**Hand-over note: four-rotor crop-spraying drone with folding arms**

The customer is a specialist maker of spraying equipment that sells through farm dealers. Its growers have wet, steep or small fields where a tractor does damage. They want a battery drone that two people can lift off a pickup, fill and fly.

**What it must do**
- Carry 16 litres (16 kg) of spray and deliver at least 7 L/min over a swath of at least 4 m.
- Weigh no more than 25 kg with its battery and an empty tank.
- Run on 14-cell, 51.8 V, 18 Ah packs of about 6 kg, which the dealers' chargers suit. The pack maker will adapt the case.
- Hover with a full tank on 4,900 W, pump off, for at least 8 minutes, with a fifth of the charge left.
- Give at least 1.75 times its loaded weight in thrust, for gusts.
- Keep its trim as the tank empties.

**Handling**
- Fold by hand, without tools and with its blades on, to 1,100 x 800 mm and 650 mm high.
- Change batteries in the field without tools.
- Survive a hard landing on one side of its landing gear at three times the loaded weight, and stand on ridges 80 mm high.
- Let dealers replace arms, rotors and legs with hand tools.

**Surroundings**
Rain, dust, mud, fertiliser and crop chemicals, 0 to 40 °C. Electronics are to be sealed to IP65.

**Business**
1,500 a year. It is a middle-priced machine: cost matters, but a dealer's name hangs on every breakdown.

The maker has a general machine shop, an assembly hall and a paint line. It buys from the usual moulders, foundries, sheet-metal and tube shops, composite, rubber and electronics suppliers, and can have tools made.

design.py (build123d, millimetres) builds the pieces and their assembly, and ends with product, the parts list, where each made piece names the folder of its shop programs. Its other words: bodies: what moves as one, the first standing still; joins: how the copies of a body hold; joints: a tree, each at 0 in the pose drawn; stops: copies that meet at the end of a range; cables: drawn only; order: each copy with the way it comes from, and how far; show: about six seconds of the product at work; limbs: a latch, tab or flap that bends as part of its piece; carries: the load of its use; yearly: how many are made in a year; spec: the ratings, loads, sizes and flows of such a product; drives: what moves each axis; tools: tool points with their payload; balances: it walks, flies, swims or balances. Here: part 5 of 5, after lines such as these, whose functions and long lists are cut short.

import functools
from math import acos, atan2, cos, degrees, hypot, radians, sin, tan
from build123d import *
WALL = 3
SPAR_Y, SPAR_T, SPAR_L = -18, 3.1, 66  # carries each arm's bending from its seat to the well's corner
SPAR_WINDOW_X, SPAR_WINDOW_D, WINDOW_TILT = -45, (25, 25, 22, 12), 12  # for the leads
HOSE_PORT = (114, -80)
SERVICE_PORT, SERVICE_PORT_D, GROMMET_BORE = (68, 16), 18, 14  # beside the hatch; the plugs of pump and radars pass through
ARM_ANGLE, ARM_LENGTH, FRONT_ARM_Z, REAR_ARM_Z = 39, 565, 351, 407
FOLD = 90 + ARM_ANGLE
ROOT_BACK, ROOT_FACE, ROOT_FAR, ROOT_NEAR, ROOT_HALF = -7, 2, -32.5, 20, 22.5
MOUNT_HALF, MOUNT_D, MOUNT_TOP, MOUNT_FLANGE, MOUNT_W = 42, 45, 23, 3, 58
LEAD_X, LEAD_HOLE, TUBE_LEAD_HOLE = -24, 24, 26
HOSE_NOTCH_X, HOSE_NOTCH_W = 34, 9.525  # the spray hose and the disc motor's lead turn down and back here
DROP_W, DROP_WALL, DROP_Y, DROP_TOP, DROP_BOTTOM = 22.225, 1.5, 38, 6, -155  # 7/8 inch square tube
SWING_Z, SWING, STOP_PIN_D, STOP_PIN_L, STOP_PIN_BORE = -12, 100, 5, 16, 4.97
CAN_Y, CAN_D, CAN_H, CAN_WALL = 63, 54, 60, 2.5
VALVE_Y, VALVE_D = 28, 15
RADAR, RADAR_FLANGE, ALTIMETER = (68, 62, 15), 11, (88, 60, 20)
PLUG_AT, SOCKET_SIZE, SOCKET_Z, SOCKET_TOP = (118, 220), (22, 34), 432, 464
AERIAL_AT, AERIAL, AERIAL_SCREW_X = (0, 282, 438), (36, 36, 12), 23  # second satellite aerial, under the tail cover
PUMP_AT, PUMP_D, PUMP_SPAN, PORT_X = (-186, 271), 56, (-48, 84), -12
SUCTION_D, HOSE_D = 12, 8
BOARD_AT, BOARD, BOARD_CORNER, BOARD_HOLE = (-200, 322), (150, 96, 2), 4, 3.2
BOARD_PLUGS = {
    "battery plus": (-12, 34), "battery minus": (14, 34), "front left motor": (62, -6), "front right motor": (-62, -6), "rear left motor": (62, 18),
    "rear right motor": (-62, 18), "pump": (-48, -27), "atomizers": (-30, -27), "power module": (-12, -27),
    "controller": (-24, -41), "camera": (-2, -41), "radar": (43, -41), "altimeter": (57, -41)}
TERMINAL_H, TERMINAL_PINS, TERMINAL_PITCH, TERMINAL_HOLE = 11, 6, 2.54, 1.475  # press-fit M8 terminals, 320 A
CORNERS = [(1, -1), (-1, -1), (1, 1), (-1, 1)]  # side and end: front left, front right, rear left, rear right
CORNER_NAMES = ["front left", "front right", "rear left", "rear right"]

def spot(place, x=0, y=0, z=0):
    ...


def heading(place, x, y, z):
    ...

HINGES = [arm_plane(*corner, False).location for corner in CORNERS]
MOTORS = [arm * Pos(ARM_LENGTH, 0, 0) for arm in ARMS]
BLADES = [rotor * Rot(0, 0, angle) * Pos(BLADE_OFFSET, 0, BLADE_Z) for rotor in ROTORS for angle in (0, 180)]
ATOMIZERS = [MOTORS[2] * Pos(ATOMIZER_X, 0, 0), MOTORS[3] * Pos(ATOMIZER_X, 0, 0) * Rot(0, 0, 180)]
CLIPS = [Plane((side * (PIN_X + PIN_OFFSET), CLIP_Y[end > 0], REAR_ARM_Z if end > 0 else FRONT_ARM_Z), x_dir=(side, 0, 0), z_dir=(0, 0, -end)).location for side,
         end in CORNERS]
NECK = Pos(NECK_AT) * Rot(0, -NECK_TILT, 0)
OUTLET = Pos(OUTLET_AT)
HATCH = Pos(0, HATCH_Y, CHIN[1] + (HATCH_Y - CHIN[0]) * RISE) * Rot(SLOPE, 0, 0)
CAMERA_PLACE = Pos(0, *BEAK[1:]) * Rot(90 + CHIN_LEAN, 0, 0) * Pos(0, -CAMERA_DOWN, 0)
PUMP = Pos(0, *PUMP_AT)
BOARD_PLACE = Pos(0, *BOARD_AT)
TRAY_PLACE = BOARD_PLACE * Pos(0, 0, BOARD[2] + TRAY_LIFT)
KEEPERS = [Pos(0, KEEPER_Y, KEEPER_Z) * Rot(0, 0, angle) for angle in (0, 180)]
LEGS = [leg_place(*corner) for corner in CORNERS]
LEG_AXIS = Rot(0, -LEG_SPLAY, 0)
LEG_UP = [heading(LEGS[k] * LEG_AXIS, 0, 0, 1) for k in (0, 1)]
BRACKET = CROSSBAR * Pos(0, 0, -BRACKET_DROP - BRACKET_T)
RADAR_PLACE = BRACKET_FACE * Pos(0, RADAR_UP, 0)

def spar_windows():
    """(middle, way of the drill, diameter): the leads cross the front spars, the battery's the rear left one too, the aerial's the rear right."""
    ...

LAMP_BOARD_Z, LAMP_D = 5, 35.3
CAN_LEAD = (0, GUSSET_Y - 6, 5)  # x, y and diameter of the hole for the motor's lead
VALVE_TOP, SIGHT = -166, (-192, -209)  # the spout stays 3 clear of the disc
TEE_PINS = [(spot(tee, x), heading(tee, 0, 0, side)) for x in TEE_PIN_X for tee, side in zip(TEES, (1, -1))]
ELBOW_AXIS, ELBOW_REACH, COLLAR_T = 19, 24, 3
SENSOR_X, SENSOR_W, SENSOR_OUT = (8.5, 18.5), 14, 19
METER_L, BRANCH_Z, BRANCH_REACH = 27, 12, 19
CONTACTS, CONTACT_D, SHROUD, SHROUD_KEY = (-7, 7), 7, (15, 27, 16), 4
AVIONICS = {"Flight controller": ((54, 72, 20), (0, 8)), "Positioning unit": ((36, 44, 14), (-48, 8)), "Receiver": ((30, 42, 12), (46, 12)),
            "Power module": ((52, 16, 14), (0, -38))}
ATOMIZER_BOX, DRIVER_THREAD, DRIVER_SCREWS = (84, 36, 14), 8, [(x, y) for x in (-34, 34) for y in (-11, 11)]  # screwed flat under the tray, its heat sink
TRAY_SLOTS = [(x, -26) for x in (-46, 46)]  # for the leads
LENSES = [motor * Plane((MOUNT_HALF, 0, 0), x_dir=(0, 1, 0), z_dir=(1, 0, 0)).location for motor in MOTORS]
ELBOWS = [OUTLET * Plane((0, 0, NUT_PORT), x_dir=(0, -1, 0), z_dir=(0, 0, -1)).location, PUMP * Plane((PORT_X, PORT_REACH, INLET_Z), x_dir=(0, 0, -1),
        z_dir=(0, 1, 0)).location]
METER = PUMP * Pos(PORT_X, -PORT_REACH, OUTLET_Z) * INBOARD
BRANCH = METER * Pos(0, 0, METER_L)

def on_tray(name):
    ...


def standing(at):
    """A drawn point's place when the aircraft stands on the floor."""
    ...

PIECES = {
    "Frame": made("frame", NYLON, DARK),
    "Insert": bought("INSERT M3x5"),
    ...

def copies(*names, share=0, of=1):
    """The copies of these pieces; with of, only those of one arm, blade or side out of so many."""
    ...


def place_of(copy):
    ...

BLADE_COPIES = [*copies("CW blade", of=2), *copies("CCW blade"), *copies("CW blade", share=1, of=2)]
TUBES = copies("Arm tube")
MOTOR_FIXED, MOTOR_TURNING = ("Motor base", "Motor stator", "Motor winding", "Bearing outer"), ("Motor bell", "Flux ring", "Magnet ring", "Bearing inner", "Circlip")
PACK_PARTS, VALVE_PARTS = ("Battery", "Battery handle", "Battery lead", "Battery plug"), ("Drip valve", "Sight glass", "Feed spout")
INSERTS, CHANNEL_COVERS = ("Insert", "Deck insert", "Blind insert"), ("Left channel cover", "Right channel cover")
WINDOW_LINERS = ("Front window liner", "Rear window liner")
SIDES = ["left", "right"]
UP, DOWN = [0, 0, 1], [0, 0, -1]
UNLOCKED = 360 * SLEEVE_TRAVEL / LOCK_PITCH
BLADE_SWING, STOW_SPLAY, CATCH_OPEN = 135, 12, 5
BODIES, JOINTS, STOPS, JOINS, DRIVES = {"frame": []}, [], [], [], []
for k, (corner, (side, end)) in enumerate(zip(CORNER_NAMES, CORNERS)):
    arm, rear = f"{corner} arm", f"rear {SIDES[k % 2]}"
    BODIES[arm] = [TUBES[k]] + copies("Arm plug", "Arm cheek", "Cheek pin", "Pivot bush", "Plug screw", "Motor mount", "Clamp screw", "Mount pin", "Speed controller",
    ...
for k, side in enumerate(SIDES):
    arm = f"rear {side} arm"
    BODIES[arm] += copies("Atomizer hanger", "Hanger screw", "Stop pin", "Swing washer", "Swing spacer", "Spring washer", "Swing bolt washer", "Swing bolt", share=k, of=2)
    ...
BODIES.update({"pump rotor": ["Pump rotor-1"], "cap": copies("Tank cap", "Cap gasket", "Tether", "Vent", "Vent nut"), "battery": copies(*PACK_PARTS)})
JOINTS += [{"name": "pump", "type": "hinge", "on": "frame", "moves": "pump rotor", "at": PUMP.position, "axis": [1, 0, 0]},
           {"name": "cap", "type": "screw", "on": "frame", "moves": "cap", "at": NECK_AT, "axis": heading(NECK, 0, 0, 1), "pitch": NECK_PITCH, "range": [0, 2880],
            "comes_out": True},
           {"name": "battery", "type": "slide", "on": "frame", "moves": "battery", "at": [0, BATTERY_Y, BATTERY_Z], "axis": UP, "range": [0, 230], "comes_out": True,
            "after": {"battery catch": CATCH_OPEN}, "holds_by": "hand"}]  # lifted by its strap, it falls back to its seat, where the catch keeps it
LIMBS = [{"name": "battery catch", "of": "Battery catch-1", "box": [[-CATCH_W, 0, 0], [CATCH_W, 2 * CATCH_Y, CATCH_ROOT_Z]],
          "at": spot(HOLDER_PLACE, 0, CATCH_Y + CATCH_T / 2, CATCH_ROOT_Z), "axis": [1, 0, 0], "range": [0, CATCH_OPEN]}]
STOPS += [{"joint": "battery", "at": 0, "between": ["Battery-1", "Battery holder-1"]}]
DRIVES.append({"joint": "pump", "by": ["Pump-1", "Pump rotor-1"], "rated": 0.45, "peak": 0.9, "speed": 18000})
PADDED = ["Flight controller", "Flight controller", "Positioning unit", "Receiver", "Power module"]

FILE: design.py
JOINS += [*([insert, "Frame-1", "press"] for insert in copies(*INSERTS, "Nut bar")), *([grommet, "Frame-1", "snap"] for grommet in copies("Grommet")),
          *([bonded, "Frame-1", "glue"] for bonded in copies(*CHANNEL_COVERS, *WINDOW_LINERS)),
          ["Tank-1", "Frame-1", "rests"],
          ["Filler neck-1", "Tank-1", "weld"], ["Outlet boss-1", "Tank-1", "weld"], ["Cap gasket-1", "Tank cap-1", "press"],
          ["Level sensor-1", "Elbow-2", "clamp"], ["Hood gasket-1", "Hood-1", "glue"], ["Tail gasket-1", "Tail cover-1", "glue"], ["Battery label-1", "Tail cover-1", "glue"],
          # Collets are captive in their fittings, and handle, lead and plug come fitted to the pack
          *([collet, fitting, "press"] for collet, fitting in zip(copies("Elbow collar", "Tee collar"), copies("Elbow", "Branch tee", "Branch tee"))),
          ["Battery handle-1", "Battery-1", "glue"], ["Battery lead-1", "Battery-1", "solder"], ["Battery lead-1", "Battery plug-1", "solder"],
          *([pad, other, "glue"] for pad, unit in zip(copies("Damping pad"), PADDED) for other in ("Avionics tray-1", f"{unit}-1"))]


def put(names, way=UP, travel=60):
    return [{"put": [names] if isinstance(names, str) else names, "from": list(way), "travel": travel}]


def socket_nut_steps(k):
    """The inner nut comes from the side; the outer one comes up beside the leg and slides between its ribs."""
    side, end = CORNERS[k]
    inner, outer = copies("Socket nut", share=k, of=4)
    return [*put(inner, heading(LEGS[k], 0, -side * end, 0), 15), {"put": [outer], "path": [list(heading(LEGS[k], 11, 0, 0)), [0, 0, -20]]}]


def drive_in(*names, travel=12, **which):
    """Screws, nuts and washers, each along its own axis; those that come the same way go in together."""
    steps = []
    for name in names:
        ways = {}
        for copy in copies(name, **which):
            ways.setdefault(tuple(round(v, 4) for v in heading(place_of(copy), 0, 0, 1)), []).append(copy)
        steps += [step for way, batch in ways.items() for step in put(batch, way, travel)]
    return steps


def group(name, steps, way=UP, travel=100):
    return [{"group": name, "steps": [{"put": steps[0]["put"]}, *steps[1:]]}, *put(f"@{name}", way, travel)]


def nut_bar_steps(k):
    """Lowered into the corner, then drawn into the seat's holes."""
    return [{"put": [bar], "path": [list(heading(HINGES[k], -6.5, 0, 0)), [0, 0, 80]]} for bar in copies("Nut bar", share=k, of=4)]

def skid_steps(k):
    tube, half = f"{SIDES[k].capitalize()} skid-1", dict(share=k, of=2)
    return [*put(tube), *({"put": [foot], "along": tube} for foot in copies("Foot", **half)), *put(f"Tee-{k + 1}", LEG_UP[k], 160),
            *(step for n in (k, k + 2) for step in put(f"Leg socket-{n + 1}", heading(LEGS[n] * LEG_AXIS, 0, 0, 1))), *drive_in("Leg bolt", travel=40,
                    **half), *drive_in("Leg nut", **half),
            *put(f"Tee screw-{k + 1}", TEE_PINS[k][1], 40), *put(f"Tee nut-{k + 1}", -TEE_PINS[k][1], 12)]


def atomizer_steps(k):
    out, half = heading(ATOMIZERS[k], 0, 1, 0), dict(share=k, of=2)
    inner, outer = copies("Swing washer", **half)
    head = [*put(f"Atomizer housing-{k + 1}"), *put(copies("Disc motor stator", "Disc motor rotor", **half), DOWN, 90), *drive_in("Can screw", **half),
            *put(f"Splash cover-{k + 1}", DOWN, 30),
            *put(f"Drop tube-{k + 1}", -out), *drive_in("Oval grommet", **half), *put(copies(*VALVE_PARTS, **half),
                    -out), *drive_in("Gusset screw", travel=40, **half), *drive_in("Gusset nut", **half),
            *put(f"Atomizer disc-{k + 1}", DOWN, 30), *drive_in("Disc washer", "Disc screw", **half)]
    return [*put(f"Atomizer hanger-{k + 1}", heading(HINGES[k + 2], 1, 0, 0), 130), *drive_in("Hanger screw", "Stop pin", travel=20, **half),
            *put(inner, out, 20), *group(f"{SIDES[k]} atomizer", head, out),
            *(step for piece in (*copies("Swing spacer", **half), outer, *copies("Spring washer", "Swing bolt washer", "Swing bolt", **half)) for step in put(piece, out, 40))]


def arm_steps(k):
    out, own, corner = heading(HINGES[k], 1, 0, 0), dict(share=k, of=4), CORNER_NAMES[k]
    upper, lower = copies("Pivot bush", **own)
    washers = copies("Blade washer", **own)
    tube = [*put(f"Arm plug-{k + 1}"), *put(upper, UP, 20), *put(lower, DOWN, 20), *put(TUBES[k], out, 70), *drive_in("Plug screw", "Cheek pin", **own),
            *put(f"Arm cheek-{k + 1}", heading(HINGES[k], 0, 1, 0), 30)]
    sleeve = [*put(f"Lock sleeve-{k + 1}"), *put(f"Sleeve ring-{k + 1}", -out, 60)]
    drive = [*put(f"Speed controller-{k + 1}"), *put(copies(*MOTOR_FIXED, *MOTOR_TURNING, **own)), *drive_in("Motor screw", travel=35, **own)]
    lamp = [*put(f"Lamp lens-{k + 1}"), *put(f"Lamp module-{k + 1}", -out, 30)]
    return [*group(f"{corner} tube", tube, out, 80), *drive_in("Pivot pin", travel=50, **own), *drive_in("Pivot screw", **own),
            *group(f"{corner} sleeve", sleeve, out, 620),
            *(atomizer_steps(k - 2) if k > 1 else []), *put(f"Motor mount-{k + 1}", out, 90), *drive_in("Mount pin", "Clamp screw", travel=20, **own),
            *group(f"{corner} drive", drive), *drive_in("Controller screw", travel=70, **own), *group(f"{corner} lamp", lamp, out, 30), *drive_in("Lens screw", **own),
            *group(f"{corner} hub", [*put(f"Rotor hub-{k + 1}"), *put(copies("Blade pin", **own), DOWN, 30)]), *drive_in("Hub screw", "Hub post", travel=20, **own),
            *put(washers[::2]), *put(BLADE_COPIES[2 * k:2 * k + 2]), *put(washers[1::2]),
            *put(f"Hub cap-{k + 1}"), *drive_in("Post screw", "Blade bolt", travel=40, **own)]


AHEAD, ASTERN = [0, -1, 0], [0, 1, 0]
ORDER = [
    {"put": ["Frame-1"]}, *drive_in(*INSERTS), *(step for k in range(4) for step in nut_bar_steps(k)), *drive_in(*WINDOW_LINERS, travel=22),
    *put(copies("Camera", "Camera lens", "Headlamp"), heading(CAMERA_PLACE, 0, 0, 1)), *drive_in("Camera screw"),
    *put("Hatch gasket-1", DOWN), *put("Lower cover-1", DOWN), *drive_in("Hatch screw"), *put(copies("Grommet"), heading(HATCH, 0, 0, -1), 20),
    *(step for k in range(4) for step in [*put(f"Arm clip-{k + 1}", heading(CLIPS[k], 1, 0, 0)), *drive_in("Way liner", share=k, of=4, travel=20),
                                           *put(f"Hinge root-{k + 1}", heading(HINGES[k], 1, 0, 0))]),
    *drive_in("Clip screw", travel=20), *drive_in("Root screw", travel=70),
    *put("Battery holder-1", DOWN), *drive_in("Holder screw", "Holder nut", travel=20),
    *group("pump", [*put(["Pump-1", "Pump rotor-1"]), *put(["Elbow-2", "Elbow collar-2"], ASTERN, 20), *put("Level sensor-1", DOWN, 25), *put("Flow meter-1", AHEAD, 20),
                    *put(copies("Branch tee", "Tee collar"), AHEAD, 20)], DOWN),
    *drive_in("Pump screw", travel=20),
    *group("landing gear", [*skid_steps(0), *put("Crossbar-1", [-1, 0, 0], 40), *group("right skid", skid_steps(1), [-1, 0, 0], 40),
                            *drive_in("Tee screw", travel=40, share=1, of=2), *drive_in("Tee nut", share=1, of=2),
                            *put(copies("Saddle"), DOWN),
                            *group("front radar", [*put("Radar bracket-1"), *put("Radar-1", heading(RADAR_PLACE, 0, 0, 1)), *drive_in("Radar screw")], AHEAD),
                            *drive_in("Saddle screw", travel=50), *drive_in("Saddle nut"), *put("Altimeter-1", DOWN),
                            *(step for side in (1, -1) for step in put([nut for nut in copies("Altimeter nut") if place_of(nut).position.X * side > 0], [side, 0, 0],
                                    20)),
                            *drive_in("Altimeter screw", travel=30)], DOWN),
    *(step for k in range(4) for step in socket_nut_steps(k)),
    *drive_in("Socket washer", "Socket bolt", travel=20),
    *(step for k in range(4) for step in arm_steps(k)),
    *put("Distribution board-1", UP, 120), *drive_in("Standoff", travel=20),
    *put(["Battery socket-1", "Tail aerial-1"]), *drive_in("Socket screw", "Aerial screw"), *put(copies(*CHANNEL_COVERS)), *put(copies("Cover screw")[12:], UP, 30),
    *group("avionics", [*put("Avionics tray-1"), *put("Atomizer driver-1", DOWN), *drive_in("Driver screw"), *put(copies("Damping pad")), *put(copies(*AVIONICS))]),
    *drive_in("Tray screw", "Deck screw"),
    *group("hood", [*put("Hood-1"), *put("Hood gasket-1", DOWN, 20)], UP, 130), *group("tail", [*put("Tail cover-1"), *put("Tail gasket-1", DOWN, 20), *put("Battery label-1", UP, 20)], UP,
            130), *put(copies("Cover screw")[:12], UP, 60),
    *group("tank", [*put("Tank-1"), *put("Filler neck-1", heading(NECK, 0, 0, 1), 20), *put("Outlet boss-1", DOWN, 20)], UP, 400),
    *(step for k, keeper in enumerate(KEEPERS) for step in put(f"Tank keeper-{k + 1}", heading(keeper, 1, 0, 0), 15)), *drive_in("Keeper screw"),
    *group("outlet", [*put("Outlet nut-1"), *put("Strainer-1"), *put("Outlet seal-1"), *put(["Elbow-1", "Elbow collar-1"], DOWN, 20)], DOWN, 55),
    *group("cap", [*put("Tank cap-1"), *put("Cap gasket-1", heading(NECK, 0, 0, -1), 30), {"put": ["Tether-1"], "in_place": "opened"},
                   *put("Vent-1", heading(NECK, 0, 0, 1), 30),
                   *put("Vent nut-1", heading(NECK, 0, 0, -1), 30)], heading(NECK, 0, 0, 1)),
    *put(copies(*PACK_PARTS), UP, 260), *put("Battery catch-1", ASTERN, 20), *drive_in("Catch screw")]

# Supply rails
#   51.8 V (58.8 V full) from the battery through its keyed socket to the board's M8 terminals: 95 A in loaded hover, 294 A for seconds; the pack's own board protects it, pulling its plug isolates the aircraft
#     four speed controllers, 24 A in hover and 70 A peak each, by 5 mm leads inside the arms with an XT90 plug at the board and another in the tube under the controller;
#       each drives the motor above it, feeds its arm's lamp and takes PWM from the flight controller
#     pump, 3 A, fuse 5 A, XT30 plug, speed by PWM; atomizer driver, 10 A, fuse 16 A, XT30 plug, one three-phase lead to each disc motor
#     power module, XT30 plug, with a 2 A fuse of its own; the board's two converters, fuse 1 A
# 12 V 1 A from one converter: camera and lamps
#   12 V 1 A from the other: both radars (with CAN, joined on the board to the flight controller's)
#   5 V 3 A from the power module: flight controller, and from it the receiver, positioning unit, flow meter and level sensor
# The heading comes from two satellite aerials 480 mm apart, in the positioning unit and in the tail, and not from a compass.
# The motors have no brakes or encoders; the flight controller disarms them on a radio command.
# Each lead ends in its plug or ring lug, runs in braided sleeve through its hinge, and is packed in non-setting sealant where it enters the nose bay or an atomizer; these are not drawn
RED, BLACK_LEAD, CLEAR_HOSE = "red rubber", "black rubber", "clear"
BEND = 3.4  # bend radius in diameters


def cable(d, finish, *runs, bend=BEND, wide=()):
    """runs are (body, corners) or (body, corners, radius); each corner is rounded, the first ones by the radii in wide."""
    corners = [(body, Vector(point), radius[0] if radius else bend * d) for body, points, *radius in runs for point in points]
    ways = [(b[1] - a[1]).normalized() for a, b in zip(corners, corners[1:])]
    through = [[*corners[0][:2], ways[0]]]
    for k, ((body, point, radius), before, after) in enumerate(zip(corners[1:], ways, ways[1:])):
        setback = (wide[k] if k < len(wide) else radius) * tan(radians(before.get_angle(after)) / 2)
        if setback > 0.3:
            through += [[body, point - before * setback, before], [body, point + after * setback, after]]
        else:
            through.append([body, point, after])
    return {"d": d, "finish": finish, "through": [[body, [round(v, 2) for v in standing(at)], [round(v, 3) for v in way]] for body, at,
                                                  way in [*through, [*corners[-1][:2], ways[-1]]]]}


def in_arm(k, along, across, up):
    """From the hinge: along the arm, toward the pin, upward."""
    return spot(HINGES[k], along, across) + Vector(0, 0, up)


def on_board(plug, up=0, along=0):
    return spot(BOARD_PLACE, BOARD_PLUGS[plug][0], BOARD_PLUGS[plug][1] + along, BOARD[2] + up)


def sided(k, *points):
    return [(CORNERS[k][0] * x, y, z) for x, y, z in points]


def through_spar(k, along, up, before=14, after=14):
    """Through a front spar's window, from the nose bay."""
    return [in_arm(k % 2, SPAR_WINDOW_X + along, SPAR_Y + off, up - off * tan(radians(WINDOW_TILT))) for off in (-before, after)]


def to_hinge(k, across, up, window):
    """From the nose bay to the mouth of an arm: the rear ones along the beam's channel."""
    if CORNERS[k][1] < 0:
        return [*through_spar(k, *window, after=across - SPAR_Y), in_arm(k, ROOT_BACK, across, up)]
    return [*through_spar(k, *window), *sided(k, (LOOM_X + across, -84, LOOM_Z + up + window[1] / 3)), *to_rear_hinge(k, across, up)]


def to_rear_hinge(k, across, up):
    return [in_arm(k, -39.5 + across / 2, across, up), in_arm(k, ROOT_BACK, across, up)]


def slack(k, across, up, phase):
    """Four loose turns in the arm tube, a quarter at a time: they give the 50 mm that the fold takes, and the atomizer's swing as much again."""
    turns = [(SLACK_START + n * SLACK_PITCH / 4, radians(phase + 90 * n)) for n in range(17)]
    points = [in_arm(k, x, SLACK_R * cos(angle), SLACK_R * sin(angle)) for x, angle in turns]
    points[0], points[-1] = in_arm(k, SLACK_START - 8, 0.8 * SLACK_R * cos(turns[0][1]), 0.8 * SLACK_R * sin(turns[0][1])), points[-1] + heading(HINGES[k], 6, 0, 0)
    return (f"{CORNER_NAMES[k]} arm", [in_arm(k, SLACK_START - 28, across, up), *points], SLACK_BEND)


def to_controller(k, across, up, lead_x):
    return (f"{CORNER_NAMES[k]} arm", [in_arm(k, ARM_LENGTH - 100, across, up), in_arm(k, ARM_LENGTH + lead_x, across, up),
                                       in_arm(k, ARM_LENGTH + lead_x, across, MOUNT_TOP)])


def on_atomizer(k, *points):
    """Outward along the arm, toward the drop tube, upward."""
    return [spot(ATOMIZERS[k], (1, -1)[k] * out, y, z) for out, y, z in points]


def on_unit(name, x, y, up):
    return spot(on_tray(name), x, y, up)


def jumper(unit, start, end):
    """Arches from a unit's top to the flight controller's."""
    ends = [(unit, start), ("Flight controller", end)]
    return cable(2.5, BLACK_LEAD, ("frame", [on_unit(name, *at, up or AVIONICS[name][0][2]) for (name, at), up in zip([ends[0], *ends, ends[1]], (0, 30, 30, 0))]))


def through_port(side, x, y, under=16):
    return [spot(HATCH, side * SERVICE_PORT[0] + x, SERVICE_PORT[1] + y, z) for z in (26, -under)]


def through_slot(side, x, y, low=366, high=392):
    return [(side * TRAY_SLOTS[1][0] + x, BOARD_AT[0] + TRAY_SLOTS[1][1] + y, z) for z in (low, high)]


MAINS_X, LOOM_X, LOOM_Z = 104, 125, 368  # lanes in the beams
MAINS_WINDOW, FRONT_WINDOWS, REAR_WINDOWS, DISC_WINDOW = -4.2, [(7.3, -3), (6.9, 2), (6.2, 6.4)], [(1, 0), (2.6, 5.6), (0, 9.2)], (2.6, -5.4)  # along and up in a front spar's window
POWER_UP, SIGNAL_UP, DRIVER_PLUG = 4.8, 9.2, 8  # over the arm's axis, and under the tray
SLACK_START, SLACK_PITCH, SLACK_R, SLACK_BEND = 90, 80, 16, 24
HOSE_TURN_X, LEAD_TURN_X, SLACK_CLEAR = HOSE_NOTCH_X + 3.6, HOSE_NOTCH_X - 2.6, 448
CABLES = []
for pole, finish, up in (("battery plus", RED, 4.55), ("battery minus", BLACK_LEAD, -4.55)):
    contact, terminal, window = PLUG_AT[1] + CONTACTS[pole == "battery minus"], on_board(pole, TERMINAL_H), spar_windows()[2]
    CABLES.append(cable(9, finish, ("frame", [(PLUG_AT[0], contact, SOCKET_Z), (PLUG_AT[0], contact, 390 + 1.2 * up),
                                              *(window[0] + window[1] * off + Vector(0, 0, up) for off in (22, -22)),
                                              (MAINS_X, 80, 403 + up), (MAINS_X, -78, 372 + up), *through_spar(0, MAINS_WINDOW, up, 19, 19)[::-1],
                                              (40, -152, 358 + up), terminal]), bend=3.1))
for k, (corner, (side, end)) in enumerate(zip(CORNER_NAMES, CORNERS)):
    windows = FRONT_WINDOWS if end < 0 else REAR_WINDOWS
    for finish, across, window in ((RED, 3, windows[0]), (BLACK_LEAD, -3, windows[1])):
        plug = [on_board(f"{corner} motor", up, -1.8 * across * end) for up in (0, 36 + window[1] + 2 * end)]
        CABLES.append(cable(5, finish, ("frame", [*plug, *to_hinge(k, across, POWER_UP, window)]), slack(k, across, POWER_UP, 90 - 14 * across),
                            to_controller(k, across, POWER_UP, LEAD_X), bend=3.1))
    port = [on_unit("Flight controller", side * (22 if end < 0 else 16), 36 + back, 6 if end < 0 else 13) for back in (0, 13)]
    CABLES.append(cable(3, BLACK_LEAD, ("frame", [*port, *sided(k, (86, -150 - 7 * (end < 0), 390 + 7 * (end > 0))), *to_hinge(k, 0, SIGNAL_UP, windows[2])]),
                        slack(k, 0, SIGNAL_UP, 90), to_controller(k, 0, SIGNAL_UP, LEAD_X - 4.8)))
    CABLES.append(cable(2.5, BLACK_LEAD, (f"{corner} arm", [spot(MOTORS[k], LEAD_X + 4.8, 0, MOUNT_TOP), spot(MOTORS[k], LEAD_X + 4.8, 0, 9),
                                                            spot(LENSES[k], 0, 9, LAMP_BOARD_Z)])))
for k, side in enumerate((1, -1)):
    arm, head, mouth = f"rear {SIDES[k]} arm", f"{SIDES[k]} atomizer", [spot(BRANCH, side * reach, 0, BRANCH_Z) for reach in (10, 62 + side * 12)]
    CABLES.append(cable(HOSE_D, CLEAR_HOSE, ("frame", [*mouth, *sided(k, (103, -217, 228), (105, -140, 246), (*HOSE_PORT, 300), (*HOSE_PORT, 366), (LOOM_X, 0, 376)),
                                                       *to_rear_hinge(k + 2, 0, -6.5)]),
                        slack(k + 2, 0, -6.5, -90), (arm, [in_arm(k + 2, SLACK_CLEAR, -9.5, -5),
                                                           *(spot(MOTORS[k + 2], x, 0, z) for x, z in ((-22, -6.5), (2, 3), (HOSE_TURN_X, 3), (HOSE_TURN_X, -52)))]),
                        (head, on_atomizer(k, (46, DROP_Y, -44), (1.5, DROP_Y, -42), (1, 37, -112), (0, VALVE_Y, -148), (0, VALVE_Y, -178))), bend=3.1, wide=(30, 50,
                                130, 75)))
    socket = [spot(TRAY_PLACE, side * 32, ATOMIZER_BOX[1] / 2 + back, -DRIVER_PLUG) for back in (0, 14)]
    CABLES.append(cable(4, BLACK_LEAD, ("frame", [*socket, *sided(k, (82, -172, 352)), *to_hinge(k + 2, 4, -1.6, DISC_WINDOW)]), slack(k + 2, 7.5, -1, -8),
                        (arm, [in_arm(k + 2, SLACK_CLEAR, 4, -12),
                               *(spot(MOTORS[k + 2], x, 0, z) for x, z in ((-20, -14), (4, -7), (LEAD_TURN_X, -7), (LEAD_TURN_X, -40)))]),
                        (head, on_atomizer(k, (60, 12, -39), (22, DROP_Y - 1, -38.4), (-5.5, DROP_Y, -39.2), (-4.5, 40.5, -120), (-2, 40.5, -143),
                                           (0, CAN_Y + CAN_LEAD[1], -150), (0, CAN_Y + CAN_LEAD[1], DROP_BOTTOM - WALL))), bend=3.1))
AERIAL_WINDOW = spar_windows()[3]
INTAKE, SUCTION = ([spot(elbow, reach, 0, ELBOW_AXIS) for reach in (9, 84)] for elbow in ELBOWS)
CABLES += [
    cable(SUCTION_D, CLEAR_HOSE, ("frame", [*INTAKE, *SUCTION[::-1]])),
    cable(5, BLACK_LEAD, ("frame", [on_board("pump"), on_board("pump", 24), (-66, -272, 348), *through_port(-1, 0, 2, 4), (-72, -262, 252), spot(PUMP, -40, -50, -19),
                                    spot(PUMP, -40, -PUMP_D / 2, -19)])),
    cable(5, BLACK_LEAD, ("frame", [on_board("atomizers"), on_board("atomizers", 22), spot(TRAY_PLACE, BOARD_PLUGS["atomizers"][0], -12, -ATOMIZER_BOX[2])])),
    cable(4, BLACK_LEAD, ("frame", [on_board("power module"), on_board("power module", 20), *through_slot(1, 6, -5, 356, 394), on_unit("Power module", 26, 0, 9)])),
    cable(3, BLACK_LEAD, ("frame", [on_board("controller"), on_board("controller", 30), *through_slot(-1, 10, 3, 360, 394), on_unit("Flight controller", -27, -24, 12)])),
    cable(2.5, BLACK_LEAD, ("frame", [spot(TRAY_PLACE, -ATOMIZER_BOX[0] / 2, -8, -DRIVER_PLUG), spot(TRAY_PLACE, -56, -8, -12), *through_slot(-1, -10, 0, 367, 414),
                                      on_unit("Flight controller", -20, -28, 30), on_unit("Flight controller", -20, -28, 20)])),
    cable(4, BLACK_LEAD, ("frame", [on_board("camera"), on_board("camera", 23), (-2, -284, 341), spot(CAMERA_PLACE, -2, z=-26), spot(CAMERA_PLACE, -2)])),
    cable(2.5, BLACK_LEAD, ("frame", [*(on_unit("Receiver", -8, -AVIONICS["Receiver"][0][1] / 2 - out, 6) for out in (0, 10)), (38, -250, 394), (24, -276, 376),
                                      spot(CAMERA_PLACE, 3, z=-30), spot(CAMERA_PLACE, 3)])),
    cable(2.5, BLACK_LEAD, ("frame", [*(Vector(AERIAL_AT) + Vector(-AERIAL[0] / 2 - out, -10, 6) for out in (0, 14)), (-78, 262, 436), (-100, 212, 418),
                                      *(AERIAL_WINDOW[0] + AERIAL_WINDOW[1] * off for off in (16, -16)), (-MAINS_X, 80, 400), (-MAINS_X, -78, 370),
                                      *through_spar(1, MAINS_WINDOW - 1, 3, 17, 15)[::-1], (-92, -166, 392),
                                      *(on_unit("Positioning unit", -AVIONICS["Positioning unit"][0][0] / 2 - out, 10, 6) for out in (14, 0))])),
    cable(4, BLACK_LEAD, ("frame", [on_board("radar"), on_board("radar", 24), (66, -268, 348), *through_port(1, -2.5, -1), spot(RADAR_PLACE, RADAR[0] / 2 + 24, 10, 7),
                                    spot(RADAR_PLACE, RADAR[0] / 2, 10, 7)])),
    cable(4, BLACK_LEAD, ("frame", [on_board("altimeter"), on_board("altimeter", 19), (70, -268, 343), *through_port(1, 2.5, -1, 40), spot(BRACKET, 52, -56, -10),
                                    spot(BRACKET, 16, -56, -10), spot(BRACKET, 16, -38, -10)])),
    cable(2.5, BLACK_LEAD, ("frame", [on_unit("Flight controller", -20, -33, 20), on_unit("Flight controller", -20, -33, 34), *through_slot(-1, -4, -5, 364, 418)[::-1],
                                      (-73, -266, 342), *through_port(-1, -2.5, -2.5, 4),
                                      (-78, -266, 244), spot(PUMP, -34, -54, -25), spot(PUMP, -34, -PUMP_D / 2, -22)])),
    cable(2.5, BLACK_LEAD, ("frame", [on_unit("Flight controller", -15, -33, 20), on_unit("Flight controller", -15, -33, 39), *through_slot(-1, 2, -6, 362, 423)[::-1],
                                      (-50, -262, 338), *through_port(-1, 2.5, -2.5, 11),
                                      spot(METER, -34, 6, 16), spot(METER, -15, 6, 16)])),
    cable(2.5, BLACK_LEAD, ("frame", [on_unit("Flight controller", 20, -33, 20), on_unit("Flight controller", 20, -33, 34), *through_slot(1, 9, -4, 364, 418)[::-1],
                                      (70, -262, 340), *through_port(1, 0, 3, 30),
                                      (40, -200, 234), (40, -138, 238), *(spot(ELBOWS[1], sum(SENSOR_X) / 2, -SENSOR_OUT - out, ELBOW_AXIS) for out in (20, 0))])),
    jumper("Power module", (0, 0), (0, -24)), jumper("Positioning unit", (0, 0), (-20, 0)), jumper("Receiver", (0, 0), (20, 4))]

SPUN = 1440
SPRAYING = {**{f"{corner} rotor": SPUN for corner in CORNER_NAMES}, **{f"{side} disc": 2 * SPUN for side in SIDES}, "pump": SPUN}

STOWED = {joint["name"]: round((heading(BLADES[n], 1, 0, 0).get_signed_angle(heading(HINGES[n // 2], -1, 0, 0), Vector(0, 0, 1)) + STOW_SPLAY * heading(HINGES[n // 2],
        0, 0, 1).Z))
          for n, joint in enumerate(joint for joint in JOINTS if "blade" in joint["name"])}

# The arms fold one side at a time, rear arm first: with both rear arms forward and the battery out, the aircraft would tip on its nose.
product = {
    "name": "Four-rotor 16 litre crop-spraying drone",
    "yearly": 1500,
    "pieces": PIECES,
    "bodies": BODIES,
    "joins": JOINS,
    "joints": [{**joint, "at": standing(joint["at"])} for joint in JOINTS],
    "stops": STOPS,
    "limbs": [{**limb, "at": standing(limb["at"])} for limb in LIMBS],
    "drives": DRIVES,
    "tools": [{"on": "Tank-1", "at": standing((0, 0, 350)), "payload_kg": 16}],
    "balances": True,
    "cables": CABLES,
    "order": ORDER,
    "show": [{"move": SPRAYING, "seconds": 3, "steady": True},
             {"move": {**STOWED, **{f"{corner} lock": UNLOCKED for corner in CORNER_NAMES}, **{f"{side} atomizer swing": SWING for side in SIDES},
                       **{f"front {side} rotor": SPUN + 180 for side in SIDES}}, "seconds": 0.9},
             *({"move": {f"{end} {side} fold": FOLD}, "seconds": 0.6} for side in SIDES for end in ("rear", "front")),
             {"move": {f"front {side} rotor": SPUN + 360 for side in SIDES} | {f"{side} atomizer swing": 0 for side in SIDES}, "seconds": 0.6}],
    "carries": [{"on": ["Tank-1"], "newtons": 160}],
    "spec": {"grams": 22000, "size": [None, None, 595], "volts": 51.8, "watts": 4900,
             "ip": 65,  # 16 kg and the 6 kg battery; IP65 is the nose bay's and the bought units', beams and tail are drained
             "loads": [{"on": hub, "newtons": 210, "way": UP} for hub in copies("Rotor hub")],
             "flows": [{"of": "water", "bar": 0.05, "in": standing(spot(OUTLET, z=80)), "out": standing(spot(ELBOWS[0], ELBOW_REACH, 0, ELBOW_AXIS)), "bore": 1},
                       *({"of": "water", "bar": 0.5, "in": standing(spot(place, 0, VALVE_Y, VALVE_TOP - 2)), "out": standing(spot(place, 0, VALVE_Y + 10, SIGHT[1] - 13)),
                          "bore": 3} for place in ATOMIZERS)]},
}
